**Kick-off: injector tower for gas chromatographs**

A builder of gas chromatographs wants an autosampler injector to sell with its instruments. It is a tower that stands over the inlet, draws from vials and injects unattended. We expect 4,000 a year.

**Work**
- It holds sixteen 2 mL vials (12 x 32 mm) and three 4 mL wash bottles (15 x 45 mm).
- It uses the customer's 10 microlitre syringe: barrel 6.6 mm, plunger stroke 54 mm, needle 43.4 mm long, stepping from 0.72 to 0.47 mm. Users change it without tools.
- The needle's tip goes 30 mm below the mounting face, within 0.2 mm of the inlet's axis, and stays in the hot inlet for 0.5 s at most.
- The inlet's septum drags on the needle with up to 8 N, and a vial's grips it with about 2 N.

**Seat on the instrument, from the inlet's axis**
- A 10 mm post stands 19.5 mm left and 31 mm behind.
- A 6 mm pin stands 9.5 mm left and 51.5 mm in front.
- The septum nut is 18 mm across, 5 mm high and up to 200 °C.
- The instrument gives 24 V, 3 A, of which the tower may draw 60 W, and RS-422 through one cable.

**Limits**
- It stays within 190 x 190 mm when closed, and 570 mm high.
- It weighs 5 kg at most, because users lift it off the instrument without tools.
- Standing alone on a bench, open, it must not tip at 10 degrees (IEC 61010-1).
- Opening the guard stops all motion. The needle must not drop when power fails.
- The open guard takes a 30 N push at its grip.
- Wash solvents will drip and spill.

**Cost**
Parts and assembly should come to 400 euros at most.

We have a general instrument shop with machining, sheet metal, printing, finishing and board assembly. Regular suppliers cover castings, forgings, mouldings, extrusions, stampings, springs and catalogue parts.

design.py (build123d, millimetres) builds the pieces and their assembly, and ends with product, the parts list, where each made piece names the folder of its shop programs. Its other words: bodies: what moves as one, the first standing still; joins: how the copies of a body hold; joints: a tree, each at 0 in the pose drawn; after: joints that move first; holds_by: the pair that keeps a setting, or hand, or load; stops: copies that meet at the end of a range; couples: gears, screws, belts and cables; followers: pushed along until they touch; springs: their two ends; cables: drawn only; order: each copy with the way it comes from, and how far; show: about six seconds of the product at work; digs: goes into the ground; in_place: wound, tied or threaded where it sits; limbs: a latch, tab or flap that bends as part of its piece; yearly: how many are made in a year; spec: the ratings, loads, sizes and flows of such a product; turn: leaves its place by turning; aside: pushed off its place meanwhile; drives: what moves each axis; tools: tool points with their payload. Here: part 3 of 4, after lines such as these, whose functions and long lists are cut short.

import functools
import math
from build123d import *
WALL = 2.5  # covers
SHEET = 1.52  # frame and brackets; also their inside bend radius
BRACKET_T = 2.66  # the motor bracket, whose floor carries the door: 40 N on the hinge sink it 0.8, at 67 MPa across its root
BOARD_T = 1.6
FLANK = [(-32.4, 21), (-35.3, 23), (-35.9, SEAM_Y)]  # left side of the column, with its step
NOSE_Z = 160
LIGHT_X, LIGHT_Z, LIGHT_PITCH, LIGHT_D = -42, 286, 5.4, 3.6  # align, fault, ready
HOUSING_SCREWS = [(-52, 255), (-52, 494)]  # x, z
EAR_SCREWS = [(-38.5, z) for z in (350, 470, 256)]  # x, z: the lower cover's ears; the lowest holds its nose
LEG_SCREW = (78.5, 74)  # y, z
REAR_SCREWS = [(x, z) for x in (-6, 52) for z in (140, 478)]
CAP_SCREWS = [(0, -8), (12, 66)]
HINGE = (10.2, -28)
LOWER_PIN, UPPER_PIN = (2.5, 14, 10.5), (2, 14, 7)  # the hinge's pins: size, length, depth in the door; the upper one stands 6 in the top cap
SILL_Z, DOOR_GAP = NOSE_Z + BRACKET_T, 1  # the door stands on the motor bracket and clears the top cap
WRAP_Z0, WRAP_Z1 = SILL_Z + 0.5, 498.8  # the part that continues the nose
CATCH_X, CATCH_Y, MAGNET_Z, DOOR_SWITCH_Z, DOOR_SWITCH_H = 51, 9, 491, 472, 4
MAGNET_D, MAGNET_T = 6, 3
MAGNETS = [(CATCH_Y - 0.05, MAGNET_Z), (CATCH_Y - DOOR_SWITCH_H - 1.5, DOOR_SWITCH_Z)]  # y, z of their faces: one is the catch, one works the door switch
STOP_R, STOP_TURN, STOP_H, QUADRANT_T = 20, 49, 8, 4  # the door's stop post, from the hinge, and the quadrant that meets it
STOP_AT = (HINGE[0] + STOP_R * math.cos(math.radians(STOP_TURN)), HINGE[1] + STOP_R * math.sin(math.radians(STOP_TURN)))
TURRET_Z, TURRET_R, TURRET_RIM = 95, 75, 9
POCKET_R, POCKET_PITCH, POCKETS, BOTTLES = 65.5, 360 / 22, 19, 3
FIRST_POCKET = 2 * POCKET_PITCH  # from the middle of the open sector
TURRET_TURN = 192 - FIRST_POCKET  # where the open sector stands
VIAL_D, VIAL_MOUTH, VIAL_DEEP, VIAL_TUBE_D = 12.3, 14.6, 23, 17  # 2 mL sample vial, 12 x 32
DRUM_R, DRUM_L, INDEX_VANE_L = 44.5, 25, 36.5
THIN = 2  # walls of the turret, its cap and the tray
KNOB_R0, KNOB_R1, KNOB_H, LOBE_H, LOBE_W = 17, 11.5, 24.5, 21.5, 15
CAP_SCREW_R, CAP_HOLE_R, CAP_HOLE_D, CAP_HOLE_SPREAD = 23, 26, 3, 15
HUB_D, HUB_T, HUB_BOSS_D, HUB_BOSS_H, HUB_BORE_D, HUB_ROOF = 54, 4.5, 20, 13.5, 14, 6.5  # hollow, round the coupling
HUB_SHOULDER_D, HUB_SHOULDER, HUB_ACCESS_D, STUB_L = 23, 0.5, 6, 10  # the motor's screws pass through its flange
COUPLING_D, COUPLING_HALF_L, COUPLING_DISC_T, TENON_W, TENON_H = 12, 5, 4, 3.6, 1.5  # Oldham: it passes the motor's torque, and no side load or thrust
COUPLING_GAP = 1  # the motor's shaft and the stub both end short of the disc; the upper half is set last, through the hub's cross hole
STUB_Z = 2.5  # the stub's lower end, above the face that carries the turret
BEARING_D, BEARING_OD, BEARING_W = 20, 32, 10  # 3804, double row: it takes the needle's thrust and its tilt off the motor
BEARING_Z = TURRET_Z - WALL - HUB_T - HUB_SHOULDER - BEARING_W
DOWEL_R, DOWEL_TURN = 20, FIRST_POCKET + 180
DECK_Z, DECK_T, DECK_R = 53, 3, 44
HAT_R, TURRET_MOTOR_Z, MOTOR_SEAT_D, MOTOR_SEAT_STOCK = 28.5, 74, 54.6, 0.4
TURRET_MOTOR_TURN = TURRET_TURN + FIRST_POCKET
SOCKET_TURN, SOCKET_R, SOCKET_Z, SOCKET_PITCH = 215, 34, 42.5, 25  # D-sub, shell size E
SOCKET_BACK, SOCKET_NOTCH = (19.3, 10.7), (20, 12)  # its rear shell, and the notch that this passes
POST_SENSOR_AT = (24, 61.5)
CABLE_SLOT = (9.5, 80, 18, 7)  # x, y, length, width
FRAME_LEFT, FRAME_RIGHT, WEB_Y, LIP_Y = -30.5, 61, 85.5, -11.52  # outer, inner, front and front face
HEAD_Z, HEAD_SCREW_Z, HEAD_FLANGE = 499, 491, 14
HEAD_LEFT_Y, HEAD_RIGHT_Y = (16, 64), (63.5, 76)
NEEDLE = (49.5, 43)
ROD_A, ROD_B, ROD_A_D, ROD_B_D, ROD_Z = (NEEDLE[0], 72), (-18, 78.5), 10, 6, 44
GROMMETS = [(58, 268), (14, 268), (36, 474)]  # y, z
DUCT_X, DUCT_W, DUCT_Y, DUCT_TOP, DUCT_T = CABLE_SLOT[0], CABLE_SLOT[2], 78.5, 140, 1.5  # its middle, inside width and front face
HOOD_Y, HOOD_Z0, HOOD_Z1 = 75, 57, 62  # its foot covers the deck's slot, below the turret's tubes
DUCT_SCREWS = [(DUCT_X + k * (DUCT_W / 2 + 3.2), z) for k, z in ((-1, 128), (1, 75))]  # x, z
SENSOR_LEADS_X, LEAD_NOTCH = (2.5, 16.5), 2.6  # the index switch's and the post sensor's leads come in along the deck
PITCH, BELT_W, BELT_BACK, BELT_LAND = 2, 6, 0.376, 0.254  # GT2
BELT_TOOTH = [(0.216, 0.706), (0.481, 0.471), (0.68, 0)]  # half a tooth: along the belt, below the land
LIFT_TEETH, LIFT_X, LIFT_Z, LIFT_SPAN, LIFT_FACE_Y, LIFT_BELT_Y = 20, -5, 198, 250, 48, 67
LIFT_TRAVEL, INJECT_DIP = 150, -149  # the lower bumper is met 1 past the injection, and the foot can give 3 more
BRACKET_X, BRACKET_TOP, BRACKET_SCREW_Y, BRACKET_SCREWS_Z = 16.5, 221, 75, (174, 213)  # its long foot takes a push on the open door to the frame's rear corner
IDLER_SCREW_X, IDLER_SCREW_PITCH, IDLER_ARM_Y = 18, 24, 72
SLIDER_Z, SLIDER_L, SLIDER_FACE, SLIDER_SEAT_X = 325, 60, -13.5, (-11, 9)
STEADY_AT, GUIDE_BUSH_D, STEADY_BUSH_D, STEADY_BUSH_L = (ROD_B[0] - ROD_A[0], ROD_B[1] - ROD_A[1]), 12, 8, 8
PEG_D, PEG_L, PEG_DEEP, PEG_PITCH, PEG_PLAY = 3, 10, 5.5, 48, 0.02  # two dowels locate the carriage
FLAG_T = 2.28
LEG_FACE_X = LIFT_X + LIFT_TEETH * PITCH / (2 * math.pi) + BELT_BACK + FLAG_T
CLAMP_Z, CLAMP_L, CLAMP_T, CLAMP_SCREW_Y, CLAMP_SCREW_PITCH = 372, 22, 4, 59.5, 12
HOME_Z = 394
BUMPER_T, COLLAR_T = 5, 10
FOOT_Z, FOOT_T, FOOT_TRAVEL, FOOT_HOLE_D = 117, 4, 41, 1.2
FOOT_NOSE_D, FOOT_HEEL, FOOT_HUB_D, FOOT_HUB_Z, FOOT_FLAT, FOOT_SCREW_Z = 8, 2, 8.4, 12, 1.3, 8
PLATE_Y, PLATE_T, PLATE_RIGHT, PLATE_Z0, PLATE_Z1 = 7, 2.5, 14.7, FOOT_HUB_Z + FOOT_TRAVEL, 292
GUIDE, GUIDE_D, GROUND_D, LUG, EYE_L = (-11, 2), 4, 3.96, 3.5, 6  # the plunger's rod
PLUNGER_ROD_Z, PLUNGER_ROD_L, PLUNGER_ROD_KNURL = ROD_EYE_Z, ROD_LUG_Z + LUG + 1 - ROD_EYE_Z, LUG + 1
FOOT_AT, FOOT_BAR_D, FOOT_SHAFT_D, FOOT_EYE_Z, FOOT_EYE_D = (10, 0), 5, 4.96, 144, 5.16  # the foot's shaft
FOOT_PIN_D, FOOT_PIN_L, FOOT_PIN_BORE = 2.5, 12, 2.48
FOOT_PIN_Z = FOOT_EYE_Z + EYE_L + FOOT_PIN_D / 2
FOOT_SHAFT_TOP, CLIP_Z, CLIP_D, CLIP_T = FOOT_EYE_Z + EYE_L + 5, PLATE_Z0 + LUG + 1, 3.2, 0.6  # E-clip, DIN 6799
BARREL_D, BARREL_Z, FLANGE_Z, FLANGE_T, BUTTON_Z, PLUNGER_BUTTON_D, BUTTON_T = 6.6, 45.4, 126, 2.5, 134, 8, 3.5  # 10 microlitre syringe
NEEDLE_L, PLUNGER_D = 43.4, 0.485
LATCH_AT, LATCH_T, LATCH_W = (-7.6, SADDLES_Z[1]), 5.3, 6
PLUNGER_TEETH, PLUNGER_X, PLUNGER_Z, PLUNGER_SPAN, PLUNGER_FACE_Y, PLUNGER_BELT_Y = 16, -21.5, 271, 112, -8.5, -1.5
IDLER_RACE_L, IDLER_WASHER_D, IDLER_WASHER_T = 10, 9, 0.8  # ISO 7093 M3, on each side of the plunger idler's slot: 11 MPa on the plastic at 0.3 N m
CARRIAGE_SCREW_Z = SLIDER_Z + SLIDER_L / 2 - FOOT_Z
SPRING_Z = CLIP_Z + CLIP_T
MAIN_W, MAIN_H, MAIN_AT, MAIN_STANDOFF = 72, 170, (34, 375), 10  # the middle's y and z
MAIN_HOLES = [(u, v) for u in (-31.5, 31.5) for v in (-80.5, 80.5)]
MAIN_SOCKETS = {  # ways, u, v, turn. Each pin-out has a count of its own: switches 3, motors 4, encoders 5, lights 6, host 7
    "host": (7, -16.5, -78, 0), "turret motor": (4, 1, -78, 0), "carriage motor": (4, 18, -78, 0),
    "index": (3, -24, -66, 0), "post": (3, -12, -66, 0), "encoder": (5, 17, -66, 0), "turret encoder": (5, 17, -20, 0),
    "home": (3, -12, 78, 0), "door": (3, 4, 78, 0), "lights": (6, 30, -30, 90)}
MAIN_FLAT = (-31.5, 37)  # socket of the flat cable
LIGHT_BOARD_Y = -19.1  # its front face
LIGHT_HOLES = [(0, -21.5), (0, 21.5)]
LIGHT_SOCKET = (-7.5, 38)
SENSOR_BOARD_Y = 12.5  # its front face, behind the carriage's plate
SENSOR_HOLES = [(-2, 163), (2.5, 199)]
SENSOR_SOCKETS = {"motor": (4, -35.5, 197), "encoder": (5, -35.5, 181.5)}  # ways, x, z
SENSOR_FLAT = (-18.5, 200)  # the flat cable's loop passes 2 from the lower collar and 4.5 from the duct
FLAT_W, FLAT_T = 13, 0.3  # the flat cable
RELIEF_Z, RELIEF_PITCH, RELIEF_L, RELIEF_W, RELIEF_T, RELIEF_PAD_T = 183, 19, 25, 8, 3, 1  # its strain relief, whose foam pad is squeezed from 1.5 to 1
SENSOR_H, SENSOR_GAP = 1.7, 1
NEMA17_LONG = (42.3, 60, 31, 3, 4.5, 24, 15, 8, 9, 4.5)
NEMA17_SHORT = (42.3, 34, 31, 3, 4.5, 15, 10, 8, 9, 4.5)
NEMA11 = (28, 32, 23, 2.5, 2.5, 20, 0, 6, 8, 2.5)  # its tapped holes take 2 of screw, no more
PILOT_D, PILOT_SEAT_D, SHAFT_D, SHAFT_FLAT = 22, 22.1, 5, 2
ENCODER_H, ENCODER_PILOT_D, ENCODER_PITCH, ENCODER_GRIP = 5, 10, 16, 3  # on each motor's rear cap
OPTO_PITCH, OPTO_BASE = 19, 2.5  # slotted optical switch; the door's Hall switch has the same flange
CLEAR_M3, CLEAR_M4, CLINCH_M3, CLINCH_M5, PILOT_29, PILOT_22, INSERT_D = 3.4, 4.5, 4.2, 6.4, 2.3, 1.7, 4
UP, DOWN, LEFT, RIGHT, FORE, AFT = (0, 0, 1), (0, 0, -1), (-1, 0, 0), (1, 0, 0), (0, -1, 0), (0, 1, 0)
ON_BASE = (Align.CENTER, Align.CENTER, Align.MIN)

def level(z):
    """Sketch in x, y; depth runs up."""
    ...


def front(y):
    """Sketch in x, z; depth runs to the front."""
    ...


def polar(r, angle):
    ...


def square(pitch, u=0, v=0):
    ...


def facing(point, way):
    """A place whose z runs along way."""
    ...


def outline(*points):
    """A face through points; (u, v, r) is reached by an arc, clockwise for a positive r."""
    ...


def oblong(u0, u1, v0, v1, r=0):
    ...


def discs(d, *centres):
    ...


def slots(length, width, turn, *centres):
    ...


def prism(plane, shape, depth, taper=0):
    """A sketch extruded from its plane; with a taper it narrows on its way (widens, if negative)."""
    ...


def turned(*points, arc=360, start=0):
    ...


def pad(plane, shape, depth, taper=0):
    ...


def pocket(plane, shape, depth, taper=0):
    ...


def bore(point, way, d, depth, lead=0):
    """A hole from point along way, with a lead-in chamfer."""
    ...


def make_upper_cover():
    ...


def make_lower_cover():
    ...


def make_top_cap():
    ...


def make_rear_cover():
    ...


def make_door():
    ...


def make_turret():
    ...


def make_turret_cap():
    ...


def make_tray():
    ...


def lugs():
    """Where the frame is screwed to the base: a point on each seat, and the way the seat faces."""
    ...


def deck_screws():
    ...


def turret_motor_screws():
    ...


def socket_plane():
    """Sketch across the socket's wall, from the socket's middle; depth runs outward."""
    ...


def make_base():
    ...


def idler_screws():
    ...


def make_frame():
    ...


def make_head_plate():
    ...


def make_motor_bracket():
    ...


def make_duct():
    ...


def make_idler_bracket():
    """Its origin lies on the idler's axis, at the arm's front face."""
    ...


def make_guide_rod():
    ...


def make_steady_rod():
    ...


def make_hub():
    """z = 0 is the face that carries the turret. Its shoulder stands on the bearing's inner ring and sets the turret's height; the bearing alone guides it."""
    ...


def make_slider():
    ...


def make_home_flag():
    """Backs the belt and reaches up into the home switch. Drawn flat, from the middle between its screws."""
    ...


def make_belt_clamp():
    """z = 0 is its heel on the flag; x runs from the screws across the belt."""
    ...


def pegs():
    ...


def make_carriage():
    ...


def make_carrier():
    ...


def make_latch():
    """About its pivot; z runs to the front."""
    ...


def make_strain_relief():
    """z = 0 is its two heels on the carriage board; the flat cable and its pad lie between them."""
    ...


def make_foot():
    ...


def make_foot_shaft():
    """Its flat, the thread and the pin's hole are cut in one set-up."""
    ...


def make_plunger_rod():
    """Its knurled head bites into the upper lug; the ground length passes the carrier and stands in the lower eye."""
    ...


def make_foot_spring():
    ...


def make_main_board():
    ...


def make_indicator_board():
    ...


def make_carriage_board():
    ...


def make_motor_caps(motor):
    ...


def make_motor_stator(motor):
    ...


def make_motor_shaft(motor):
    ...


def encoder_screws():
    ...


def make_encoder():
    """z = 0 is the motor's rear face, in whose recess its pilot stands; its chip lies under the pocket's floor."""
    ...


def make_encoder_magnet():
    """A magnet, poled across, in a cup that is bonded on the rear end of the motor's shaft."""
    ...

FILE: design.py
def make_coupling_half():
    """z = 0 is its outer end; its tenon runs along x, its set screw along y."""
    with BuildPart() as half:
        pad(level(0), discs(COUPLING_D), COUPLING_HALF_L)
        chamfer(half.edges().group_by(Axis.Z)[0], 0.3)
        pad(level(COUPLING_HALF_L), discs(COUPLING_D) & oblong(-COUPLING_D, COUPLING_D, -TENON_W / 2, TENON_W / 2), TENON_H)
        bore((0, 0, 0), UP, SHAFT_D, COUPLING_HALF_L + TENON_H, 0.3)
        bore((0, COUPLING_D / 2, COUPLING_HALF_L / 2), FORE, 3, COUPLING_D / 2)
    return half.part


def make_coupling_disc():
    with BuildPart() as disc:
        pad(level(0), discs(COUPLING_D), COUPLING_DISC_T)
        pocket(level(0), oblong(-COUPLING_D, COUPLING_D, -TENON_W / 2, TENON_W / 2), TENON_H)
        pocket(level(COUPLING_DISC_T), oblong(-TENON_W / 2, TENON_W / 2, -COUPLING_D, COUPLING_D), -TENON_H)
    return disc.part


def toothed_wheel(teeth):
    """A flanged GT2 wheel about its middle plane."""
    r = teeth * PITCH / (2 * math.pi) - BELT_LAND
    flange = discs({16: 13, 20: 16}[teeth])
    with BuildPart() as wheel:
        with BuildSketch(level(-3.5)):
            Circle(r)
            with PolarLocations(r, teeth, 180 / teeth):
                add(outline((0.3, 0.7), (-0.4, 0.58), (-0.75, 0.25), (-0.75, -0.25), (-0.4, -0.58), (0.3, -0.7)), mode=Mode.SUBTRACT)
        extrude(amount=7)
        pad(level(3.5), flange, 1)
        pad(level(-3.5), flange, -1)
    return wheel.part


def make_pulley(teeth, hub_d, hub_l, thread):
    with BuildPart() as pulley:
        add(toothed_wheel(teeth))
        pad(level(-4.5), discs(hub_d), -hub_l)
        pocket(level(5), discs(SHAFT_D), -20)
        bore((0, hub_d, -4.5 - hub_l / 2), FORE, thread, hub_d)
    return pulley.part


def make_idler_wheel(teeth, race):
    with BuildPart() as wheel:
        add(toothed_wheel(teeth))
        pocket(level(-5), discs(race + 0.06), 10)
    return wheel.part


def make_idler_race(race, d):
    with BuildPart() as sleeve:
        pad(level(-IDLER_RACE_L / 2), discs(race) - discs(d + 0.05), IDLER_RACE_L)
    return sleeve.part


def make_belt(teeth, span):
    """An endless belt round two equal wheels, the first at the origin and the second along x."""
    r = teeth * PITCH / (2 * math.pi)

    def point(s, h):
        lap, s = divmod(s, span + math.pi * r)
        u, v = (s, r + h) if s < span else (span + (r + h) * math.sin((s - span) / r), (r + h) * math.cos((s - span) / r))
        return (span - u, -v) if lap else (u, v)

    tooth = [(-u, depth) for u, depth in BELT_TOOTH[::-1]] + BELT_TOOTH
    inside = [point((k + 0.5) * PITCH + u, -BELT_LAND - depth) for k in range(span + teeth) for u, depth in tooth]
    back = slots(span + 2 * (r + BELT_BACK), 2 * (r + BELT_BACK), 0, (span / 2, 0)).wire()
    with BuildPart() as belt:
        extrude(Pos(0, 0, -BELT_W / 2) * Face(back, [Wire.make_polygon(inside)]), amount=BELT_W, dir=UP)
    return belt.part


def make_ring(inner, outer, height):
    with BuildPart() as ring:
        pad(level(0), discs(outer) - discs(inner), height)
    return ring.part


def make_bearing_ring(inner, outer):
    with BuildPart() as ring:
        add(make_ring(inner, outer, BEARING_W))
        chamfer(ring.edges().filter_by(GeomType.CIRCLE), 0.3)
    return ring.part


def make_e_clip():
    with BuildPart() as clip:
        pad(level(0), discs(7) - discs(CLIP_D) - outline((0, -1.35), (1.5, -1.35), (4, -1.5), (4, 1.5), (1.5, 1.35), (0, 1.35)), CLIP_T)
    return clip.part


def make_bush(d, outer, length, flange):
    return turned((d / 2, 1 - length), (outer / 2 - 0.4, 1 - length), (outer / 2, 1.8 - length), (outer / 2, 0), (flange / 2, 0), (flange / 2, 1), (d / 2 + 0.3, 1), (d / 2, 0.7))


def make_collar():
    with BuildPart() as collar:
        add(make_ring(ROD_A_D + 0.03, 20, COLLAR_T))
        bore((0, -11, COLLAR_T / 2), AFT, 5, 11)
    return collar.part


def make_grommet():
    with BuildPart() as grommet:
        add(turned((6.8, 1.2), (9.5, 1.2), (9.5, 0), (7.97, 0), (7.97, -SHEET - 0.05), (8.4, -SHEET - 0.05), (7.6, -5), (6.8, -5)))
        fillet(grommet.edges().group_by(Axis.Z)[-1], 0.5)
        pocket(level(-0.5), oblong(-9, 9, -0.6, 0.6) + oblong(-0.6, 0.6, -9, 9), -5)
    return grommet.part


def make_optical_switch():
    with BuildPart() as switch:
        pad(level(0), slots(OPTO_PITCH + 7, 7, 0, (0, 0)) - discs(3.2, (-OPTO_PITCH / 2, 0), (OPTO_PITCH / 2, 0)), OPTO_BASE)
        pad(level(0), oblong(-6.4, -2.5, -3.2, 3.2) + oblong(2.5, 6.4, -3.2, 3.2), 11)
    return switch.part


def make_door_switch():
    with BuildPart() as switch:
        pad(level(0), slots(OPTO_PITCH + 7, 7, 0, (0, 0)) - discs(3.2, (-OPTO_PITCH / 2, 0), (OPTO_PITCH / 2, 0)), OPTO_BASE)
        pad(level(0), oblong(-6, 6, -4.5, 4.5, 1), DOOR_SWITCH_H)
    return switch.part


def make_post_sensor():
    with BuildPart() as sensor:
        pad(level(0), oblong(-3.5, 3.5, -3.5, 3.5, 1) - discs(3.2), OPTO_BASE)
        pad(level(0), oblong(3.2, 10, -3.5, 3.5), 6)
    return sensor.part


def make_socket(ways):
    """JST XH header, 2.5 pitch, with its two key slots."""
    half = (ways - 1) * 1.25 + 2.45
    with BuildPart() as socket:
        pad(level(0), oblong(-half, half, -2.9, 2.9), 7)
        pocket(level(1.8), oblong(0.8 - half, half - 0.8, -2.1, 2.1), 6)
        pocket(level(3), oblong(1.7 - half, 3.2 - half, -3, -2) + oblong(half - 3.2, half - 1.7, -3, -2), 5)
    return socket.part


def make_plug(ways):
    half = (ways - 1) * 1.25 + 1.63
    with BuildPart() as plug:
        pad(level(1.8), oblong(-half, half, -2.08, 2.08), 7.2)
        pad(level(3.2), oblong(1.1 - half, 2.2 - half, -2.8, -2) + oblong(half - 2.2, half - 1.1, -2.8, -2), 5.8)
        pad(level(9), oblong(-half - 0.8, half + 0.8, -2.8, 2.08), 0.8)
    return plug.part


def d_shell(grow=0):
    with BuildSketch() as shell:
        add(outline((-8.5 - grow, 4 + grow), (8.5 + grow, 4 + grow), (7.1 + grow, -4 - grow), (-7.1 - grow, -4 - grow)))
        fillet(shell.vertices(), 2 + grow)
    return shell.sketch


def make_host_socket():
    with BuildPart() as socket:
        pad(level(0), oblong(-15.4, 15.4, -6.2, 6.2, 1) - discs(3.1, (-SOCKET_PITCH / 2, 0), (SOCKET_PITCH / 2, 0)), 1)
        pad(level(0), d_shell(), 7)
        pad(level(0), oblong(-SOCKET_BACK[0] / 2, SOCKET_BACK[0] / 2, -SOCKET_BACK[1] / 2, SOCKET_BACK[1] / 2, 2.5), -4.5)
    return socket.part


def make_host_plug():
    screws = (-SOCKET_PITCH / 2, 0), (SOCKET_PITCH / 2, 0)
    with BuildPart() as plug:
        pad(level(6), oblong(-16, 16, -7, 7, 2), 19)
        pad(level(1.5), d_shell(0.5), 5)
        pocket(level(1.5), d_shell(0.05), 5.6)
        pocket(level(6), discs(3.2, *screws), 19)
    return plug.part


def make_jack_post():
    with BuildPart() as post:
        with BuildSketch():
            RegularPolygon(5.5 / 2, 6, major_radius=False, rotation=30)
        extrude(amount=5)
        pad(level(0), discs(3), -6)
        bore((0, 0, 5), DOWN, 3, 3.5)
    return post.part


def make_syringe_barrel():
    # The needle's bore, 0.11 across, is not drawn
    tip, top = BARREL_Z - NEEDLE_L, FLANGE_Z + FLANGE_T
    with BuildPart() as barrel:
        add(turned((0, tip), (0.1, tip), (0.235, tip + 1), (0.235, tip + 10), (0.36, tip + 12), (0.36, BARREL_Z), (2, BARREL_Z), (BARREL_D / 2, BARREL_Z + 3), (BARREL_D / 2, top), (0, top)))
        pad(level(FLANGE_Z), discs(11) & oblong(-6, 6, -BARREL_D / 2, BARREL_D / 2), FLANGE_T)
        bore((0, 0, top), DOWN, PLUNGER_D + 0.04, top - BARREL_Z - 6)
    return barrel.part


def make_syringe_plunger():
    low = BARREL_Z + 6.5
    return turned((0, low), (PLUNGER_D / 2, low), (PLUNGER_D / 2, BUTTON_Z), (PLUNGER_BUTTON_D / 2, BUTTON_Z), (PLUNGER_BUTTON_D / 2, BUTTON_Z + BUTTON_T), (0, BUTTON_Z + BUTTON_T))


def hex_socket(top, across, depth):
    with BuildSketch(level(top)) as key:
        RegularPolygon(across / 2, 6, major_radius=False)
    extrude(key.sketch, amount=-depth, mode=Mode.SUBTRACT)


def shank(d, length):
    return [(0, -length), (0.38 * d, -length), (d / 2, 0.12 * d - length), (d / 2, 0)]


def make_button_screw(d, length):
    r, high = 0.95 * d, 0.55 * d
    with BuildPart() as screw:
        add(turned(*shank(d, length), (r, 0), (r, 0.15 * high), (0.4 * d, high, -1.2 * d), (0, high)))
        hex_socket(high, {2.5: 1.5, 3: 2, 4: 2.5, 5: 3}[d], 0.65 * high)
    return screw.part


def make_cap_screw(d, length, head):
    with BuildPart() as screw:
        add(turned(*shank(d, length), (head / 2, 0), (head / 2, 0.9 * d), (head / 2 - 0.1 * d, d), (0, d)))
        hex_socket(d, 0.8 * d, 0.55 * d)
    return screw.part

def make_pan_screw(d, length, head, high, point=0):
    tip = [(0, -length), (0.1 * d, -length), (d / 2, point - length), (d / 2, 0)] if point else shank(d, length)
    with BuildPart() as screw:
        add(turned(*tip, (head / 2, 0), (head / 2, 0.5 * high), (0.3 * head, high, -0.4 * head), (0, high)))
        pocket(level(high), oblong(-0.26 * head, 0.26 * head, -0.06 * head, 0.06 * head) + oblong(-0.06 * head, 0.06 * head, -0.26 * head, 0.26 * head), -0.6 * high)
    return screw.part


def make_set_screw(d, length):
    with BuildPart() as screw:
        add(turned(*shank(d, length), (0, 0)))
        hex_socket(0, d / 2, 0.4 * length)
    return screw.part


def make_shoulder_screw():
    with BuildPart() as screw:
        add(turned(*shank(3, 7)[:3], (1.5, -1.5), (1.1, -1.5), (1.1, 0), (2, 0), (2, 6), (3.5, 6), (3.5, 8.7), (3.2, 9), (0, 9)))
        hex_socket(9, 2, 1.5)
    return screw.part


def make_thumb_screw(length, head, high):
    r = head / 2
    with BuildPart() as screw:
        add(turned(*shank(3, length), (r - 0.3, 0), (r, 0.3), (r, high - 0.3), (r - 0.3, high), (0, high)))
        with PolarLocations(r, round(5.7 * r)):
            Box(0.6, 0.6, high, rotation=(0, 0, 45), align=ON_BASE, mode=Mode.SUBTRACT)
    return screw.part


def make_lock_nut():
    with BuildPart() as nut:
        with BuildSketch():
            RegularPolygon(5.5 / 2, 6, major_radius=False)
            Circle(3 / 2, mode=Mode.SUBTRACT)
        extrude(amount=2.4)
        add(turned((1.5, 2.4), (2.6, 2.4), (2.6, 3.4), (2.2, 4), (1.5, 4)))
    return nut.part


def make_clinch_nut(d, neck, body, high):
    return turned((d / 2, -0.9), (neck / 2, -0.9), (neck / 2, 0), (body / 2, 0), (body / 2, high), (d / 2, high))


def make_insert(length):
    return prism(level(0), discs(INSERT_D) - discs(3), -length)


def make_pin(d, length):
    with BuildPart() as pin:
        Cylinder(d / 2, length, align=ON_BASE)
        chamfer(pin.edges().filter_by(GeomType.CIRCLE), 0.1 * d)
    return pin.part


def make_magnet():
    return prism(level(0), discs(MAGNET_D), MAGNET_T)


def make_flat_socket():
    """Socket for a flat cable of 12 ways at 1.0 pitch; the cable leaves toward -y."""
    with BuildPart() as socket:
        pad(level(0), oblong(-9, 9, -2.6, 2.6), 2)
        pocket(front(-2.6), oblong(-6.6, 6.6, 0.75, 1.25), -3)
    return socket.part


def make_wire_saddle():
    with BuildPart() as saddle:
        pad(level(0), oblong(-11, 11, -6, 6, 1), 1.2)
        pad(front(2.5), oblong(-10.5, 10.5, 0.6, 12, 0.5) - oblong(-9.5, 9.5, 1.2, 11) - oblong(-0.4, 0.4, 10, 13), 5)
    return saddle.part


def make_cable_clip():
    """Its sprung lid is snapped shut on the flat cable."""
    with BuildPart() as clip:
        pad(level(0), oblong(-10, 10, -6, 6), 2.6)
        pocket(level(1 - FLAT_T / 2), oblong(-FLAT_W / 2 - 0.1, FLAT_W / 2 + 0.1, -6, 6), FLAT_T)
    return clip.part


def make_relief_pad():
    return prism(level(FLAT_T), oblong(-FLAT_W / 2, FLAT_W / 2, -RELIEF_W / 2, RELIEF_W / 2), RELIEF_PAD_T)


# Places

def toward(point, way, x=RIGHT):
    return Plane(point, x_dir=x, z_dir=way).location


TURRET = Pos(0, 0, TURRET_Z) * Rot(0, 0, TURRET_TURN)
HUB = TURRET * Pos(0, 0, -WALL)
TURRET_MOTOR = Pos(0, 0, TURRET_MOTOR_Z) * Rot(0, 0, TURRET_MOTOR_TURN)
COUPLING = Pos(0, 0, TURRET_MOTOR_Z + NEMA17_SHORT[5] + COUPLING_GAP) * Rot(0, 0, TURRET_TURN)  # its disc, clear of the motor's shaft
COUPLING_HALVES = [COUPLING * Pos(0, 0, -COUPLING_HALF_L), COUPLING * toward((0, 0, COUPLING_DISC_T + COUPLING_HALF_L), DOWN, AFT)]
SOCKET = socket_plane().location
LIFT_MOTOR = toward((LIFT_X, LIFT_FACE_Y, LIFT_Z), AFT)
LIFT_PULLEY = toward((LIFT_X, LIFT_BELT_Y, LIFT_Z), AFT)
LIFT_IDLER = toward((LIFT_X, LIFT_BELT_Y, LIFT_Z + LIFT_SPAN), AFT)
FLAG = toward((LEG_FACE_X - FLAG_T, CLAMP_SCREW_Y, CLAMP_Z), RIGHT, AFT)
CLAMP = toward((LEG_FACE_X - FLAG_T, CLAMP_SCREW_Y, CLAMP_Z), LEFT, AFT)
CARRIAGE = Pos(*NEEDLE, FOOT_Z)
PLUNGER_MOTOR = CARRIAGE * toward((PLUNGER_X, PLUNGER_FACE_Y, PLUNGER_Z), AFT) * Rot(0, 0, 45)
PLUNGER_PULLEY = CARRIAGE * toward((PLUNGER_X, PLUNGER_BELT_Y, PLUNGER_Z), FORE)
PLUNGER_IDLER = CARRIAGE * toward((PLUNGER_X, PLUNGER_BELT_Y, PLUNGER_Z - PLUNGER_SPAN), FORE)
LATCH = CARRIAGE * toward((LATCH_AT[0], -BARREL_D / 2, LATCH_AT[1]), FORE)
THUMB_SCREW = CARRIAGE * toward((0, -PLUNGER_BUTTON_D / 2 - 6, BUTTON_Z + BUTTON_T - 2), FORE)
ENCODERS = [place * Pos(0, 0, -motor[1]) for place, motor in ((LIFT_MOTOR, NEMA17_LONG), (PLUNGER_MOTOR, NEMA11), (TURRET_MOTOR, NEMA17_SHORT))]
INDEX_SWITCH = Pos(0, DRUM_R, DECK_Z) * Rot(0, 0, 90)
HOME_SWITCH = toward((LEG_FACE_X - FLAG_T / 2, WEB_Y, HOME_Z), FORE)
DOOR_SWITCH = toward((CATCH_X, CATCH_Y, DOOR_SWITCH_Z), FORE, UP)
MAIN_BOARD = toward((FRAME_LEFT + SHEET - MAIN_STANDOFF, *MAIN_AT), LEFT, FORE)
LIGHT_BOARD_PLACE = toward((LIGHT_X, LIGHT_BOARD_Y + BOARD_T, LIGHT_Z), FORE)
SENSOR_BOARD_PLACE = CARRIAGE * toward((0, SENSOR_BOARD_Y + BOARD_T, 0), FORE)
UNDERSIDE = Rot(0, 180, 0)
SOCKETS = {name: (ways, MAIN_BOARD * Pos(u, v, BOARD_T) * Rot(0, 0, turn)) for name, (ways, u, v, turn) in MAIN_SOCKETS.items()}
SOCKETS["indicator board"] = (6, LIGHT_BOARD_PLACE * Pos(*LIGHT_SOCKET) * UNDERSIDE * Rot(0, 0, 90))
SOCKETS.update({f"plunger {name}": (ways, SENSOR_BOARD_PLACE * Pos(*at) * UNDERSIDE * Rot(0, 0, 90)) for name, (ways, *at) in SENSOR_SOCKETS.items()})
FLAT_SOCKETS = [MAIN_BOARD * Pos(*MAIN_FLAT, BOARD_T) * Rot(0, 0, -90), SENSOR_BOARD_PLACE * Pos(*SENSOR_FLAT) * UNDERSIDE]
RELIEF = SENSOR_BOARD_PLACE * Pos(SENSOR_FLAT[0], RELIEF_Z) * UNDERSIDE
FLAT_X, FLAT_CLIPS_Z = NEEDLE[0] + SENSOR_FLAT[0], (250, 380)
SADDLE_AT = (FRAME_LEFT + SHEET, 60.5, 232)
BUMPERS_Z = (SLIDER_Z - 1 - LIFT_TRAVEL - BUMPER_T, SLIDER_Z + SLIDER_L + 1)
COLLARS_Z = (BUMPERS_Z[0] - COLLAR_T, BUMPERS_Z[1] + BUMPER_T)
OPTO_SCREWS = [Pos(k * OPTO_PITCH / 2, 0, OPTO_BASE) for k in (-1, 1)]

# Each screw that goes into sheet: where its head bears, the way the head faces, and the grip down to its thread
BRACKET_FIXINGS = [((FRAME_LEFT, BRACKET_SCREW_Y, z), LEFT, SHEET) for z in BRACKET_SCREWS_Z]
IDLER_FIXINGS = [((x, WEB_Y + SHEET, z), AFT, 2 * SHEET) for x, z in idler_screws()]
HEAD_FIXINGS = [((FRAME_LEFT, y, HEAD_SCREW_Z), LEFT, 2 * SHEET) for y in HEAD_LEFT_Y] + [((FRAME_RIGHT + SHEET, y, HEAD_SCREW_Z), RIGHT, 2 * SHEET) for y in HEAD_RIGHT_Y]
HOME_FIXINGS = [((HOME_SWITCH * at).position, FORE, OPTO_BASE + SHEET) for at in OPTO_SCREWS]
DOOR_FIXINGS = [((DOOR_SWITCH * at).position, FORE, OPTO_BASE + SHEET) for at in OPTO_SCREWS]
*EAR_FIXINGS, NOSE_FIXING = [((x, LIP_Y - WALL, z), FORE, WALL + SHEET) for x, z in EAR_SCREWS]
CAP_FIXINGS = [((x, y, HEAD_Z + SHEET + THIN), UP, THIN + SHEET) for x, y in CAP_SCREWS]
REAR_FIXINGS = [((x, WEB_Y + SHEET + THIN, z), AFT, THIN + SHEET) for x, z in REAR_SCREWS]
LEG_FIXINGS = [((FLANK[2][0], *LEG_SCREW), LEFT, FRAME_LEFT + SHEET - FLANK[2][0])]


def screws(fixings):
    return [facing(point, way) for point, way, _ in fixings]


def nuts(fixings):
    return [facing(Vector(point) - Vector(way) * grip, -Vector(way)) for point, way, grip in fixings]


def sockets(ways):
    return [place for n, place in SOCKETS.values() if n == ways]


if __name__ == "__main__":
    m3x6, m3x8, clinch_m3 = make_button_screw(3, 6), make_button_screw(3, 8), make_clinch_nut(3, CLINCH_M3, 6.3, 1.5)
    switch, encoder, bush, small_screw = make_optical_switch(), make_encoder(), make_bush(ROD_A_D, GUIDE_BUSH_D, 10, 18), make_pan_screw(2.2, 6.5, 4.2, 1.8, 1.7)
    assembly = Compound(children=[
        Pos() * make_base(),  # Base-1
        Pos() * make_frame(),  # Frame-1
        Pos() * make_head_plate(),  # Head plate-1
        Pos() * make_motor_bracket(),  # Motor bracket-1
        Pos(LIFT_X, IDLER_ARM_Y, LIFT_Z + LIFT_SPAN) * make_idler_bracket(),  # Idler bracket-1
        Pos() * make_duct(),  # Cable duct-1
        *[facing((x, WEB_Y + SHEET, z), AFT) * small_screw for x, z in DUCT_SCREWS],  # Duct screw
        Pos() * make_upper_cover(),  # Upper cover-1
        Pos() * make_lower_cover(),  # Lower cover-1
        screws([NOSE_FIXING])[0] * m3x6,  # Nose screw-1
        Pos() * make_top_cap(),  # Top cap-1
        Pos() * make_rear_cover(),  # Rear cover-1
        Pos() * make_door(),  # Door-1
        facing((*HINGE, SILL_Z + LOWER_PIN[2]), DOWN) * make_pin(*LOWER_PIN[:2]),  # Lower hinge pin-1
        Pos(*HINGE, WRAP_Z1 - UPPER_PIN[2]) * make_pin(*UPPER_PIN[:2]),  # Upper hinge pin-1
        Pos(*STOP_AT, NOSE_Z) * make_ring(3, CLINCH_M3, STOP_H),  # Door stop-1
        *[facing((CATCH_X, y - MAGNET_T, z), AFT) * make_magnet() for y, z in MAGNETS],  # Door magnet
        Pos(0, 0, DECK_Z) * make_tray(),  # Tray-1
        TURRET * make_turret(),  # Turret-1
        TURRET * make_turret_cap(),  # Turret cap-1
        HUB * make_hub(),  # Hub-1
        Pos(0, 0, BEARING_Z) * make_bearing_ring(BEARING_D, BEARING_D + 3.8),  # Turret bearing inner ring-1
        Pos(0, 0, BEARING_Z) * make_bearing_ring(BEARING_D + 4, BEARING_OD),  # Turret bearing outer ring-1
        HUB * Pos(*polar(DOWEL_R, DOWEL_TURN), -HUB_T) * make_pin(3, 8),  # Hub pin-1
        HUB * Pos(0, 0, STUB_Z) * make_pin(SHAFT_D, STUB_L),  # Hub stub-1
        *[place * make_coupling_half() for place in COUPLING_HALVES],  # Coupling half
        COUPLING * make_coupling_disc(),  # Coupling disc-1
        *[place * facing((0, r + 3, COUPLING_HALF_L / 2), AFT) * make_set_screw(3, 3) for place, r in zip(COUPLING_HALVES, (SHAFT_FLAT, SHAFT_D / 2))],  # Coupling screw
        *[TURRET * Pos(*polar(CAP_SCREW_R, FIRST_POCKET + 120 * k), LOBE_H) * make_button_screw(3, 30) for k in range(3)],  # Turret screw
        TURRET_MOTOR * make_motor_caps(NEMA17_SHORT),  # Turret motor caps-1
        TURRET_MOTOR * make_motor_stator(NEMA17_SHORT),  # Turret motor stator-1
        Pos(0, 0, TURRET_MOTOR_Z) * Rot(0, 0, TURRET_TURN) * make_motor_shaft(NEMA17_SHORT),  # Turret motor shaft-1
        *[Pos(*at, TURRET_MOTOR_Z + DECK_T) * m3x6 for at in turret_motor_screws()],  # Turret motor screw
        *[Pos(*at, DECK_Z + WALL) * m3x8 for at in deck_screws()],  # Deck screw
        *[place * switch for place in (INDEX_SWITCH, HOME_SWITCH)],  # Optical switch
        DOOR_SWITCH * make_door_switch(),  # Door switch-1
        Pos(*POST_SENSOR_AT, DECK_Z) * make_post_sensor(),  # Post sensor-1
        SOCKET * make_host_socket(),  # Host socket-1
        *[SOCKET * Pos(k * SOCKET_PITCH / 2, 0, 1) * make_jack_post() for k in (-1, 1)],  # Jack post
        SOCKET * make_host_plug(),  # Host plug-1
        *[SOCKET * Pos(k * SOCKET_PITCH / 2, 0, 25) * make_thumb_screw(22, 8, 8) for k in (-1, 1)],  # Plug screw
        *[facing(Vector(point) + Vector(way) * SHEET, way) * m3x6 for point, way in lugs()],  # Frame screw
        *[place * m3x6 for place in screws(BRACKET_FIXINGS + IDLER_FIXINGS + HEAD_FIXINGS)],  # Bracket screw
        *[place * m3x6 for place in screws(HOME_FIXINGS + DOOR_FIXINGS)],  # Switch screw
        *[place * m3x6 for place in screws(EAR_FIXINGS + CAP_FIXINGS + REAR_FIXINGS)],  # Cover screw
        screws(LEG_FIXINGS)[0] * make_button_screw(3, 10),  # Leg screw-1
        *[place * clinch_m3 for place in nuts(HOME_FIXINGS + EAR_FIXINGS + REAR_FIXINGS + HEAD_FIXINGS + DOOR_FIXINGS + CAP_FIXINGS + IDLER_FIXINGS + LEG_FIXINGS + [NOSE_FIXING])],  # Clinch nut
        *[facing((x, LIP_Y + SHEET, z), AFT) * make_pan_screw(2.9, 9.5, 5.5, 2.4, 2.3) for x, z in HOUSING_SCREWS],  # Upper cover screw
        *[facing((FRAME_LEFT, y, z), LEFT) * make_grommet() for y, z in GROMMETS],  # Grommet
        *[toward((FLAT_X, WEB_Y, z), FORE) * make_cable_clip() for z in FLAT_CLIPS_Z],  # Cable clip
        toward(SADDLE_AT, RIGHT, AFT) * make_wire_saddle(),  # Wire saddle-1
        Pos(*ROD_A, ROD_Z) * make_guide_rod(),  # Guide rod-1
        Pos(*ROD_B, ROD_Z) * make_steady_rod(),  # Steady rod-1
        Pos(*ROD_A, HEAD_Z + SHEET) * make_button_screw(4, 10),  # Guide rod screw-1
        Pos(*ROD_B, HEAD_Z + SHEET) * m3x8,  # Steady rod screw-1
        *[Pos(*ROD_A, z) * make_ring(ROD_A_D - 0.2, 16, BUMPER_T) for z in BUMPERS_Z],  # Bumper
        *[Pos(*ROD_A, z) * make_collar() for z in COLLARS_Z],  # Collar
        *[facing((ROD_A[0], ROD_A[1] - 10, z + COLLAR_T / 2), FORE) * make_set_screw(5, 5) for z in COLLARS_Z],  # Collar screw
        LIFT_MOTOR * make_motor_caps(NEMA17_LONG),  # Carriage motor caps-1
        LIFT_MOTOR * make_motor_stator(NEMA17_LONG),  # Carriage motor stator-1
        LIFT_MOTOR * make_motor_shaft(NEMA17_LONG),  # Carriage motor shaft-1
        *[LIFT_MOTOR * Pos(*at, BRACKET_T) * m3x6 for at in square(NEMA17_LONG[2])],  # Carriage motor screw
        *[place * encoder for place in ENCODERS],  # Encoder
        *[place * make_encoder_magnet() for place in ENCODERS],  # Encoder magnet
        *[place * facing((*at, -ENCODER_GRIP), DOWN) * make_cap_screw(2, 6, 3.8) for place in ENCODERS for at in encoder_screws()],  # Encoder screw
        LIFT_PULLEY * make_pulley(LIFT_TEETH, 16, 7, 4),  # Carriage pulley-1
        LIFT_PULLEY * facing((0, SHAFT_FLAT + 5, -8), AFT) * make_set_screw(4, 5),  # Carriage pulley screw-1
        LIFT_IDLER * make_idler_wheel(LIFT_TEETH, 8),  # Carriage idler-1
        LIFT_IDLER * make_idler_race(8, 5),  # Carriage idler race-1
        LIFT_IDLER * facing((0, 0, -5), DOWN) * make_button_screw(5, 16),  # Carriage idler screw-1
        LIFT_IDLER * Pos(0, 0, 5 + SHEET) * make_clinch_nut(5, CLINCH_M5, 8.7, 2),  # Carriage idler nut-1
        toward((LIFT_X, LIFT_BELT_Y, LIFT_Z), AFT, UP) * make_belt(LIFT_TEETH, LIFT_SPAN),  # Carriage belt-1
        Pos(*ROD_A, SLIDER_Z) * make_slider(),  # Slider-1
        *[facing((*ROD_A, z), way) * bush for z, way in ((SLIDER_Z, DOWN), (SLIDER_Z + SLIDER_L, UP))],  # Guide bush
        Pos(*ROD_B, SLIDER_Z + SLIDER_L) * make_bush(ROD_B_D, STEADY_BUSH_D, STEADY_BUSH_L, 12),  # Steady bush-1
        *[facing((NEEDLE[0] + x, ROD_A[1] + SLIDER_FACE + PEG_DEEP, FOOT_Z + z), FORE) * make_pin(PEG_D, PEG_L) for x, z in pegs()],  # Carriage pin
        FLAG * make_home_flag(),  # Home flag-1
        CLAMP * make_belt_clamp(),  # Belt clamp-1
        *[CLAMP * Pos(0, k * CLAMP_SCREW_PITCH / 2, CLAMP_T) * make_button_screw(3, 12) for k in (-1, 1)],  # Clamp screw
        CARRIAGE * make_carriage(),  # Carriage-1
        facing((NEEDLE[0], ROD_A[1] + SLIDER_FACE - WALL, FOOT_Z + CARRIAGE_SCREW_Z), FORE) * make_button_screw(4, 10),  # Carriage screw-1
        PLUNGER_MOTOR * make_motor_caps(NEMA11),  # Plunger motor caps-1
        PLUNGER_MOTOR * make_motor_stator(NEMA11),  # Plunger motor stator-1
        PLUNGER_MOTOR * make_motor_shaft(NEMA11),  # Plunger motor shaft-1
        *[PLUNGER_MOTOR * Pos(*at, PLATE_Y + PLATE_T - PLUNGER_FACE_Y) * make_cap_screw(2.5, 20, 4.5) for at in square(NEMA11[2])],  # Plunger motor screw
        PLUNGER_PULLEY * make_pulley(PLUNGER_TEETH, 13, 6, 3),  # Plunger pulley-1
        PLUNGER_PULLEY * facing((0, SHAFT_D / 2 + 4, -7.5), AFT) * make_set_screw(3, 4),  # Plunger pulley screw-1
        PLUNGER_IDLER * make_idler_wheel(PLUNGER_TEETH, 5),  # Plunger idler-1
        PLUNGER_IDLER * make_idler_race(5, 3),  # Plunger idler race-1
        PLUNGER_IDLER * facing((0, 0, PLUNGER_BELT_Y - PLATE_Y - PLATE_T - IDLER_WASHER_T), DOWN) * make_button_screw(3, 22),  # Plunger idler screw-1
        *[PLUNGER_IDLER * facing((0, 0, z), DOWN) * make_ring(3.2, IDLER_WASHER_D, IDLER_WASHER_T) for z in (-IDLER_RACE_L / 2, PLUNGER_BELT_Y - PLATE_Y - PLATE_T)],  # Plunger idler washer
        PLUNGER_IDLER * Pos(0, 0, IDLER_RACE_L / 2) * make_lock_nut(),  # Plunger idler nut-1
        CARRIAGE * toward((PLUNGER_X, PLUNGER_BELT_Y, PLUNGER_Z - PLUNGER_SPAN), AFT, UP) * make_belt(PLUNGER_TEETH, PLUNGER_SPAN),  # Plunger belt-1
        CARRIAGE * Pos(*GUIDE, PLUNGER_ROD_Z) * make_plunger_rod(),  # Plunger rod-1
        CARRIAGE * make_carrier(),  # Plunger carrier-1
        THUMB_SCREW * Pos(0, 0, -1) * make_insert(4),  # Carrier insert-1
        THUMB_SCREW * make_thumb_screw(6, 12, 2.5),  # Thumb screw-1
        LATCH * make_latch(),  # Latch-1
        LATCH * make_insert(6),  # Latch insert-1
        LATCH * Pos(0, 0, LATCH_T) * make_ring(4.2, 7, 6 - LATCH_T),  # Latch washer-1
        LATCH * make_shoulder_screw(),  # Latch screw-1
        CARRIAGE * make_foot(),  # Needle foot-1
        CARRIAGE * Pos(*FOOT_AT) * make_foot_shaft(),  # Foot shaft-1
        CARRIAGE * facing((FOOT_AT[0], FOOT_AT[1] - FOOT_HUB_D / 2, FOOT_SCREW_Z), FORE) * make_button_screw(2.5, 6),  # Foot screw-1
        CARRIAGE * Pos(*FOOT_AT, CLIP_Z) * Rot(0, 0, 90) * make_e_clip(),  # Foot clip-1
        CARRIAGE * Pos(*FOOT_AT, SPRING_Z) * make_foot_spring(),  # Foot spring-1
        CARRIAGE * facing((FOOT_AT[0], SENSOR_BOARD_Y - SENSOR_H - SENSOR_GAP, FOOT_PIN_Z), FORE) * make_pin(FOOT_PIN_D, FOOT_PIN_L),  # Foot pin-1
        CARRIAGE * make_syringe_barrel(),  # Syringe barrel-1
        CARRIAGE * make_syringe_plunger(),  # Syringe plunger-1
        MAIN_BOARD * make_main_board(),  # Main board-1
        *[MAIN_BOARD * Pos(*at, -MAIN_STANDOFF) * make_ring(3, CLINCH_M3, MAIN_STANDOFF) for at in MAIN_HOLES],  # Standoff
        *[MAIN_BOARD * Pos(*at, BOARD_T) * m3x6 for at in MAIN_HOLES],  # Main board screw
        LIGHT_BOARD_PLACE * make_indicator_board(),  # Indicator board-1
        SENSOR_BOARD_PLACE * make_carriage_board(),  # Carriage board-1
        *[board * Pos(*at) * UNDERSIDE * small_screw for board, holes in ((LIGHT_BOARD_PLACE, LIGHT_HOLES), (SENSOR_BOARD_PLACE, SENSOR_HOLES)) for at in holes],  # Board screw
        RELIEF * make_strain_relief(),  # Strain relief-1
        RELIEF * make_relief_pad(),  # Strain relief pad-1
        *[RELIEF * Pos(k * RELIEF_PITCH / 2, 0, RELIEF_T) * make_pan_screw(2.2, 9.5, 4.2, 1.8, 1.7) for k in (-1, 1)],  # Strain relief screw
        *[place * make_socket(3) for place in sockets(3)],  # Socket 3-way
        *[place * make_socket(4) for place in sockets(4)],  # Socket 4-way
        *[place * make_socket(5) for place in sockets(5)],  # Socket 5-way
        *[place * make_socket(6) for place in sockets(6)],  # Socket 6-way
        *[place * make_socket(7) for place in sockets(7)],  # Socket 7-way
        *[place * make_plug(3) for place in sockets(3)],  # Plug 3-way
        *[place * make_plug(4) for place in sockets(4)],  # Plug 4-way
        *[place * make_plug(5) for place in sockets(5)],  # Plug 5-way
        *[place * make_plug(6) for place in sockets(6)],  # Plug 6-way
        *[place * make_plug(7) for place in sockets(7)],  # Plug 7-way
        *[place * make_flat_socket() for place in FLAT_SOCKETS],  # Flat cable socket
    ])


def copies(name, *numbers):
    """Copies by their numbers; one number n stands for 1 to n."""
    return [f"{name}-{k}" for k in (range(1, numbers[0] + 1) if len(numbers) == 1 else numbers)]


def one(*names):
    return [f"{name}-1" for name in names]


def made(folder, material, finish):
    return {"folder": folder, "material": material, "finish": finish}


def unit(name, material, finish, grams, **more):
    return {"bought": name, "material": material, "finish": finish, "grams": grams, **more}


def thread(male, d, start, end):
    return {"male": male, "d": d, "pitch": {2: 0.4, 2.5: 0.45, 3: 0.5, 4: 0.7, 5: 0.8}[d], "from": list(start), "to": list(end)}


def stepper(name, sold_as, motor, grams):
    holes = [thread(False, motor[3], (*at, 0), (*at, -motor[4])) for at in square(motor[2])] + [thread(False, 2, (*at, -motor[1]), (*at, 4 - motor[1])) for at in encoder_screws()]
    return {f"{name} motor caps": unit(sold_as, "die-cast aluminium", "aluminium", grams[0], threads=holes),
            f"{name} motor stator": unit(sold_as, "laminated steel", "black paint", grams[1]),
            f"{name} motor shaft": unit(sold_as, "stainless steel 303", "ground steel", grams[2])}


def motor_parts(name):
    return one(f"{name} motor caps", f"{name} motor stator", f"{name} motor shaft")


def on_main_board(half):
    """Its sockets, or their plugs."""
    return copies(f"{half} 3-way", 4) + copies(f"{half} 4-way", 2) + copies(f"{half} 5-way", 2) + one(f"{half} 6-way", f"{half} 7-way")


def on_carriage_board(half):
    return [f"{half} 4-way-3", f"{half} 5-way-3"]


def step(put, way, travel=30):
    return {"put": [put] if isinstance(put, str) else put, "from": list(way), "travel": travel}


def encoder_steps(k, way):
    return [step([f"Encoder magnet-{k}", f"Encoder-{k}"], way), step(copies("Encoder screw", 2 * k - 1, 2 * k), way)]


def at(place, *point):
    return [round(v, 2) for v in (place * Pos(*point)).position]


def cable(d, finish, body, *points):
    return {"d": d, "finish": finish, "through": [[body, list(point), list(way)] for point, way in points]}


def to_main_board(name, grommet, dy, dz, swing):
    """Out through a grommet, and round into the plug of that name."""
    (y, z), plug = GROMMETS[grommet], at(SOCKETS[name][1], 0, 0, 9.8)
    return [((FRAME_LEFT + 4, y + dy, z + dz), LEFT), ((plug[0], y + dy, z + dz), LEFT),
            ((plug[0] - swing, (y + dy + plug[1]) / 2, (z + dz + plug[2]) / 2), (0, plug[1] - y - dy, plug[2] - z - dz)), (plug, RIGHT)]


def up_the_frame(x, y, aside=0):
    """Up the duct, then across to the left and through the saddle beside the carriage's belt."""
    middle, rise = (DUCT_Y + DUCT_T + WEB_Y) / 2, 0.8 * (x - SENSOR_LEADS_X[0])  # each lead turns above its left neighbour
    return [((x, middle, HOOD_Z1 + 2), UP), ((x, middle, DUCT_TOP + rise), UP), ((-21 - aside, y, 172 + rise), UP), ((-21 - aside, y, SADDLE_AT[2] + 6), UP)]


def through_the_deck(x):
    return (x, CABLE_SLOT[1] + 1, DECK_Z - DECK_T), UP


def into_the_hood(x):
    return (x, HOOD_Y - 1, DECK_Z + 1.2), AFT


PALE, DARK, OUT = "#cfd2d0 plastic", "#3b3f47 plastic", tuple(socket_plane().z_dir)
INJECT = math.degrees(math.atan2(NEEDLE[1], NEEDLE[0])) - TURRET_TURN  # the open sector stands under the needle
SAMPLE = INJECT - FIRST_POCKET - (POCKETS - 1) * POCKET_PITCH + 360  # sample 1 stands under the needle
SAMPLE_DIP = TURRET_Z - VIAL_DEEP + 3 - (FOOT_Z + BARREL_Z - NEEDLE_L)
SYRINGE, JST = "autosampler microsyringe 10 microlitres, needle 43.4 mm, 0.72 to 0.47", "JST XH connector pair, {}-way, 3 A"
LIFT_IDLER_NAME, PLUNGER_IDLER_NAME = "timing idler GT2, 20 teeth, bore 5, two ball bearings", "timing idler GT2, 16 teeth, bore 3, two ball bearings"
ENCODER, BEARING = "on-axis magnetic encoder kit, 5 V, 1024 lines, with magnet cup for a 5 mm shaft", "double-row angular contact ball bearing 3804-2RS, 20 x 32 x 10"
OLDHAM = "Oldham coupling 12 x 14, bores 5, aluminium hubs and acetal disc, backlash-free, 1 N m"
NUT_HOMES = ["Frame-1"] * 8 + ["Head plate-1"] * 8 + ["Idler bracket-1"] * 2 + ["Frame-1"] * 2

product = {
    "name": "Autosampler injector tower for a gas chromatograph",
    "yearly": 4000,
    "pieces": {
        "Base": made("base", "aluminium A380", "black paint"),
        "Frame": made("frame", "steel HC300LA", "black paint"),
        "Head plate": made("head_plate", "steel DC01", "zinc steel"),
        "Motor bracket": made("motor_bracket", "steel DC01", "black paint"),
        "Idler bracket": made("idler_bracket", "steel DC01", "zinc steel"),
        "Home flag": made("home_flag", "steel DC01", "zinc steel"),
        "Cable duct": made("cable_duct", "PP-GF30", "black plastic"),
        "Upper cover": made("upper_cover", "PBT V0", PALE),
        "Lower cover": made("lower_cover", "PBT V0", PALE),
        "Top cap": made("top_cap", "PBT V0", PALE),
        "Rear cover": made("rear_cover", "PBT V0", PALE),
        "Door": made("door", "PC", "#10151c tinted plastic"),  # dipped in a hard coat once its holes are bored
        "Tray": made("tray", "PP-GF30", DARK),
        "Turret": made("turret", "PP-GF30", DARK),
        "Turret cap": made("turret_cap", "PP-GF30", DARK),
        "Hub": made("hub", "aluminium 6061-T6", "aluminium"),
        "Guide rod": made("guide_rod", "hardened shaft steel", "ground steel"),

        "Steady rod": made("steady_rod", "hardened shaft steel", "ground steel"),
        "Slider": made("slider", "aluminium 6063-T6", "aluminium"),
        "Belt clamp": made("belt_clamp", "PBT-GF30", "black plastic"),
        "Carriage": made("carriage", "PBT-GF30", "black plastic"),
        "Strain relief": made("strain_relief", "PBT-GF30", "black plastic"),
        "Plunger carrier": made("plunger_carrier", "acetal (POM)", "white plastic"),
        "Latch": made("latch", "acetal (POM)", "white plastic"),
        "Needle foot": made("needle_foot", "PPS-GF40", "black plastic"),
        "Foot shaft": made("foot_shaft", "stainless steel 303", "stainless steel"),
        "Plunger rod": made("plunger_rod", "stainless steel 303", "ground steel"),
        "Foot spring": made("foot_spring", "spring steel", "spring steel"),
        "Main board": made("main_board", "FR4", "green plastic"),
        "Indicator board": made("indicator_board", "FR4", "green plastic"),
        "Carriage board": made("carriage_board", "FR4", "green plastic"),
        **stepper("Turret", "NEMA stepper motor 17, 42 x 34, D shaft 5 x 15, rear shaft end and holes for an encoder, 0.26 N m", NEMA17_SHORT, (53.2, 158.1, 7.4)),
        **stepper("Carriage", "NEMA stepper motor 17, 42 x 60, D shaft 5, rear shaft end and holes for an encoder, 0.65 N m, detent 28 mN m at least", NEMA17_LONG, (53.2, 434.1, 12.6)),
        **stepper("Plunger", "NEMA stepper motor 11, 28 x 32, round shaft 5, rear shaft end and holes for an encoder, 0.06 N m", NEMA11, (19.2, 82.8, 8)),
        "Encoder": unit(ENCODER, "PBT", "black plastic", 3),
        "Encoder magnet": unit(ENCODER, "brass and neodymium", "nickel", 1.1),
        "Turret bearing inner ring": unit(BEARING, "bearing steel", "ground steel", 10),
        "Turret bearing outer ring": unit(BEARING, "bearing steel", "ground steel", 17),
        "Coupling half": unit(OLDHAM, "aluminium 6061", "aluminium", 1.3, threads=[thread(False, 3, (0, SHAFT_D / 2, COUPLING_HALF_L / 2), (0, COUPLING_D / 2, COUPLING_HALF_L / 2))]),
        "Coupling disc": unit(OLDHAM, "acetal (POM)", "black plastic", 0.5),
        "Carriage pulley": unit("GT2 pulley with one set screw, 20 teeth, bore 5", "aluminium 6061", "aluminium", 6, threads=[thread(False, 4, (0, 2.5, -8), (0, 8, -8))]),
        "Plunger pulley": unit("GT2 pulley with one set screw, 16 teeth, bore 5", "aluminium 6061", "aluminium", 3.3, threads=[thread(False, 3, (0, 2.5, -7.5), (0, 6.5, -7.5))]),
        "Carriage idler": unit(LIFT_IDLER_NAME, "aluminium 6061", "aluminium", 2),
        "Carriage idler race": unit(LIFT_IDLER_NAME, "bearing steel", "ground steel", 2.4),
        "Plunger idler": unit(PLUNGER_IDLER_NAME, "aluminium 6061", "aluminium", 1.6),
        "Plunger idler race": unit(PLUNGER_IDLER_NAME, "bearing steel", "ground steel", 1),
        "Carriage belt": unit("timing belt round-tooth 2 mm, 6 wide, endless, 540 long, 270 teeth", "rubber CR", "black rubber", 4.3, flexible=True),
        "Plunger belt": unit("timing belt round-tooth 2 mm, 6 wide, endless, 256 long, 128 teeth", "rubber CR", "black rubber", 2.1, flexible=True),
        "Guide bush": unit("flanged plain bush 10 x 12 x 10, flange 18, plastic", "filled pa6 with solid lubricant", "dark grey plastic", 0.7),
        "Steady bush": unit("flanged plain bush 6 x 8 x 8, flange 12, plastic", "filled pa6 with solid lubricant", "dark grey plastic", 0.35),
        "Bumper": unit("polyurethane bumper ring 9.8 x 16 x 5, for a 10 mm rod", "polyurethane rubber", "#c98a2b rubber", 0.7),
        "Collar": unit("shaft collar 10 x 20 x 10, DIN 705", "steel", "zinc steel", 18, threads=[thread(False, 5, (0, -10, COLLAR_T / 2), (0, -5, COLLAR_T / 2))]),
        "Grommet": unit("snap-in cable bushing for a 16 mm hole", "PA6", "black plastic", 0.5, flexible=True),
        "Cable clip": unit("self-adhesive clamp with a sprung snap lid, for flat cable 13 wide", "PA6", "white plastic", 0.6),
        "Strain relief pad": unit("self-adhesive silicone foam pad 13 x 8, 1.5 thick when free", "silicone foam", "grey rubber", 0.05),
        "Plunger idler washer": unit("large or penny washer ISO7093 M3, 9 x 0.8, zinc steel", "mild steel", "zinc steel", 0.35),
        "Wire saddle": unit("self-adhesive wire saddle, 19 x 10 inside", "PA6", "black plastic", 0.6),
        "Optical switch": unit("slotted optical switch 5 V, 5 mm gap, with leads", "PC", "black plastic", 1.2),
        "Door switch": unit("flange-mount Hall switch 5 V, open collector, on when a magnet is near, with leads", "PBT", "black plastic", 1.2),
        "Post sensor": unit("reflective optical sensor 5 V, with leads", "PC", "black plastic", 0.6),
        "Host socket": unit("D-sub socket, 9-way, panel, 5 A", "steel and PBT", "nickel", 6),
        "Host plug": unit("D-sub plug, 9-way, moulded on the host cable", "PVC", "#d8d8d4 plastic", 16),
        "Jack post": unit("male-female hexagon standoff M3 x 5 + 6, 5.5 across flats, brass", "brass", "brass", 1.23,
                          threads=[thread(True, 3, (0, 0, -0.75), (0, 0, -6)), thread(False, 3, (0, 0, 5), (0, 0, 1.5))]),
        **{f"Socket {n}-way": unit(JST.format(n), "PA6", "white plastic", round(0.1 * n, 1)) for n in range(3, 8)},
        **{f"Plug {n}-way": unit(JST.format(n), "PA6", "white plastic", round(0.1 * n, 1)) for n in range(3, 8)},
        "Flat cable socket": unit("FFC socket, 12-way, 1.0 pitch, bottom contact, 1 A", "LCP", "#d9cfb4 plastic", 0.3),
        "Syringe barrel": unit(SYRINGE, "glass", "clear", 7),
        "Syringe plunger": unit(SYRINGE, "stainless steel", "stainless steel", 1.5),
        "Thumb screw": unit("knurled thumb screw M3 x 6, low, head 12 x 2.5", "stainless steel 303", "stainless steel", 2.4, threads=[thread(True, 3, (0, 0, 0), (0, 0, -6))]),
        "Plug screw": unit("knurled thumb screw M3 x 22, high, head 8 x 8", "stainless steel 303", "stainless steel", 4, threads=[thread(True, 3, (0, 0, 0), (0, 0, -22))]),
        "Latch washer": unit("wave spring washer 4.2 x 7 x 0.1, for 4 mm shaft, 10 N", "stainless spring steel 301", "stainless steel", 0.02),
        "Latch screw": unit("shoulder screw 4 x 6, M3, 12.9", "alloy steel 12.9", "blackened steel", 1.7, threads=[thread(True, 3, (0, 0, -1.5), (0, 0, -7))]),
        "Turret screw": {"bought": "ISO7380 M3x30", "finish": "stainless steel"},  # an L key reaches them under the nose, to change the turret
        # The set screws, the clamp's and the motors' screws and all that ride on the carriage have a locking patch on their thread
        **{name: {"bought": size} for size, names in {
            "ISO7380 M2.5x6": ["Foot screw"],
            "ISO7380 M3x6": ["Turret motor screw", "Carriage motor screw", "Frame screw", "Bracket screw", "Switch screw", "Cover screw", "Nose screw", "Main board screw"],
            "ISO7380 M3x8": ["Deck screw", "Steady rod screw"], "ISO7380 M3x10": ["Leg screw"], "ISO7380 M3x12": ["Clamp screw"], "ISO7380 M3x22": ["Plunger idler screw"],
            "ISO7380 M4x10": ["Guide rod screw", "Carriage screw"], "ISO7380 M5x16": ["Carriage idler screw"],
            "ISO4762 M2x6": ["Encoder screw"], "ISO4762 M2.5x20": ["Plunger motor screw"],
            "ISO4026 M4x5": ["Carriage pulley screw"], "ISO4026 M5x5": ["Collar screw"], "ISO4026 M3x4": ["Plunger pulley screw"], "ISO4026 M3x3": ["Coupling screw"],
            "TAPPING 2.9x9.5": ["Upper cover screw"], "TAPPING 2.2x6.5": ["Board screw", "Duct screw"], "TAPPING 2.2x9.5": ["Strain relief screw"],
            "CLINCH M3": ["Clinch nut"], "CLINCH M5": ["Carriage idler nut"], "STANDOFF M3x10": ["Standoff"], "STANDOFF M3x8": ["Door stop"],
            "INSERT M3x4": ["Carrier insert"], "INSERT M3x6": ["Latch insert"], "ISO10511 M3": ["Plunger idler nut"],
            "MAGNET 6x3": ["Door magnet"], "DIN6799 3.2": ["Foot clip"],
            "ISO2338 2x14": ["Upper hinge pin"], "ISO2338 2.5x14": ["Lower hinge pin"], "ISO2338 2.5x12": ["Foot pin"],
            "ISO2338 3x8": ["Hub pin"], "ISO2338 3x10": ["Carriage pin"], "ISO2338 5x10": ["Hub stub"]}.items() for name in names},
    },
    "bodies": {
        "frame": [],
        "turret": one("Turret", "Turret cap", "Hub", "Hub pin", "Hub stub", "Coupling disc", "Turret bearing inner ring", "Turret motor shaft")
                  + copies("Coupling half", 2) + copies("Coupling screw", 2) + copies("Turret screw", 3) + ["Encoder magnet-3"],
        "carriage": one("Slider", "Steady bush", "Home flag", "Belt clamp", "Carriage", "Carriage screw", "Plunger motor caps", "Plunger motor stator", "Plunger idler race",
                        "Plunger idler screw", "Plunger idler nut", "Plunger belt", "Plunger rod", "Latch insert", "Latch washer", "Latch screw",
                        "Syringe barrel", "Carriage board", "Strain relief", "Strain relief pad")
                    + copies("Plunger idler washer", 2) + copies("Strain relief screw", 2)
                    + copies("Guide bush", 2) + copies("Clamp screw", 2) + copies("Plunger motor screw", 4) + copies("Board screw", 3, 4)
                    + copies("Carriage pin", 2) + copies("Encoder screw", 3, 4) + on_carriage_board("Socket") + on_carriage_board("Plug") + ["Encoder-2", "Flat cable socket-2"],
        "plunger": one("Plunger carrier", "Carrier insert", "Thumb screw", "Syringe plunger"),
        "foot": one("Needle foot", "Foot shaft", "Foot screw", "Foot clip", "Foot pin", "Foot spring"),
        "latch": one("Latch"),
        "door": one("Door", "Lower hinge pin", "Upper hinge pin") + copies("Door magnet", 2),
        "carriage rotor": one("Carriage motor shaft", "Carriage pulley", "Carriage pulley screw", "Encoder magnet"),
        "carriage idler": one("Carriage idler"),
        "plunger rotor": one("Plunger motor shaft", "Plunger pulley", "Plunger pulley screw") + ["Encoder magnet-2"],
        "plunger idler": one("Plunger idler"),
    },
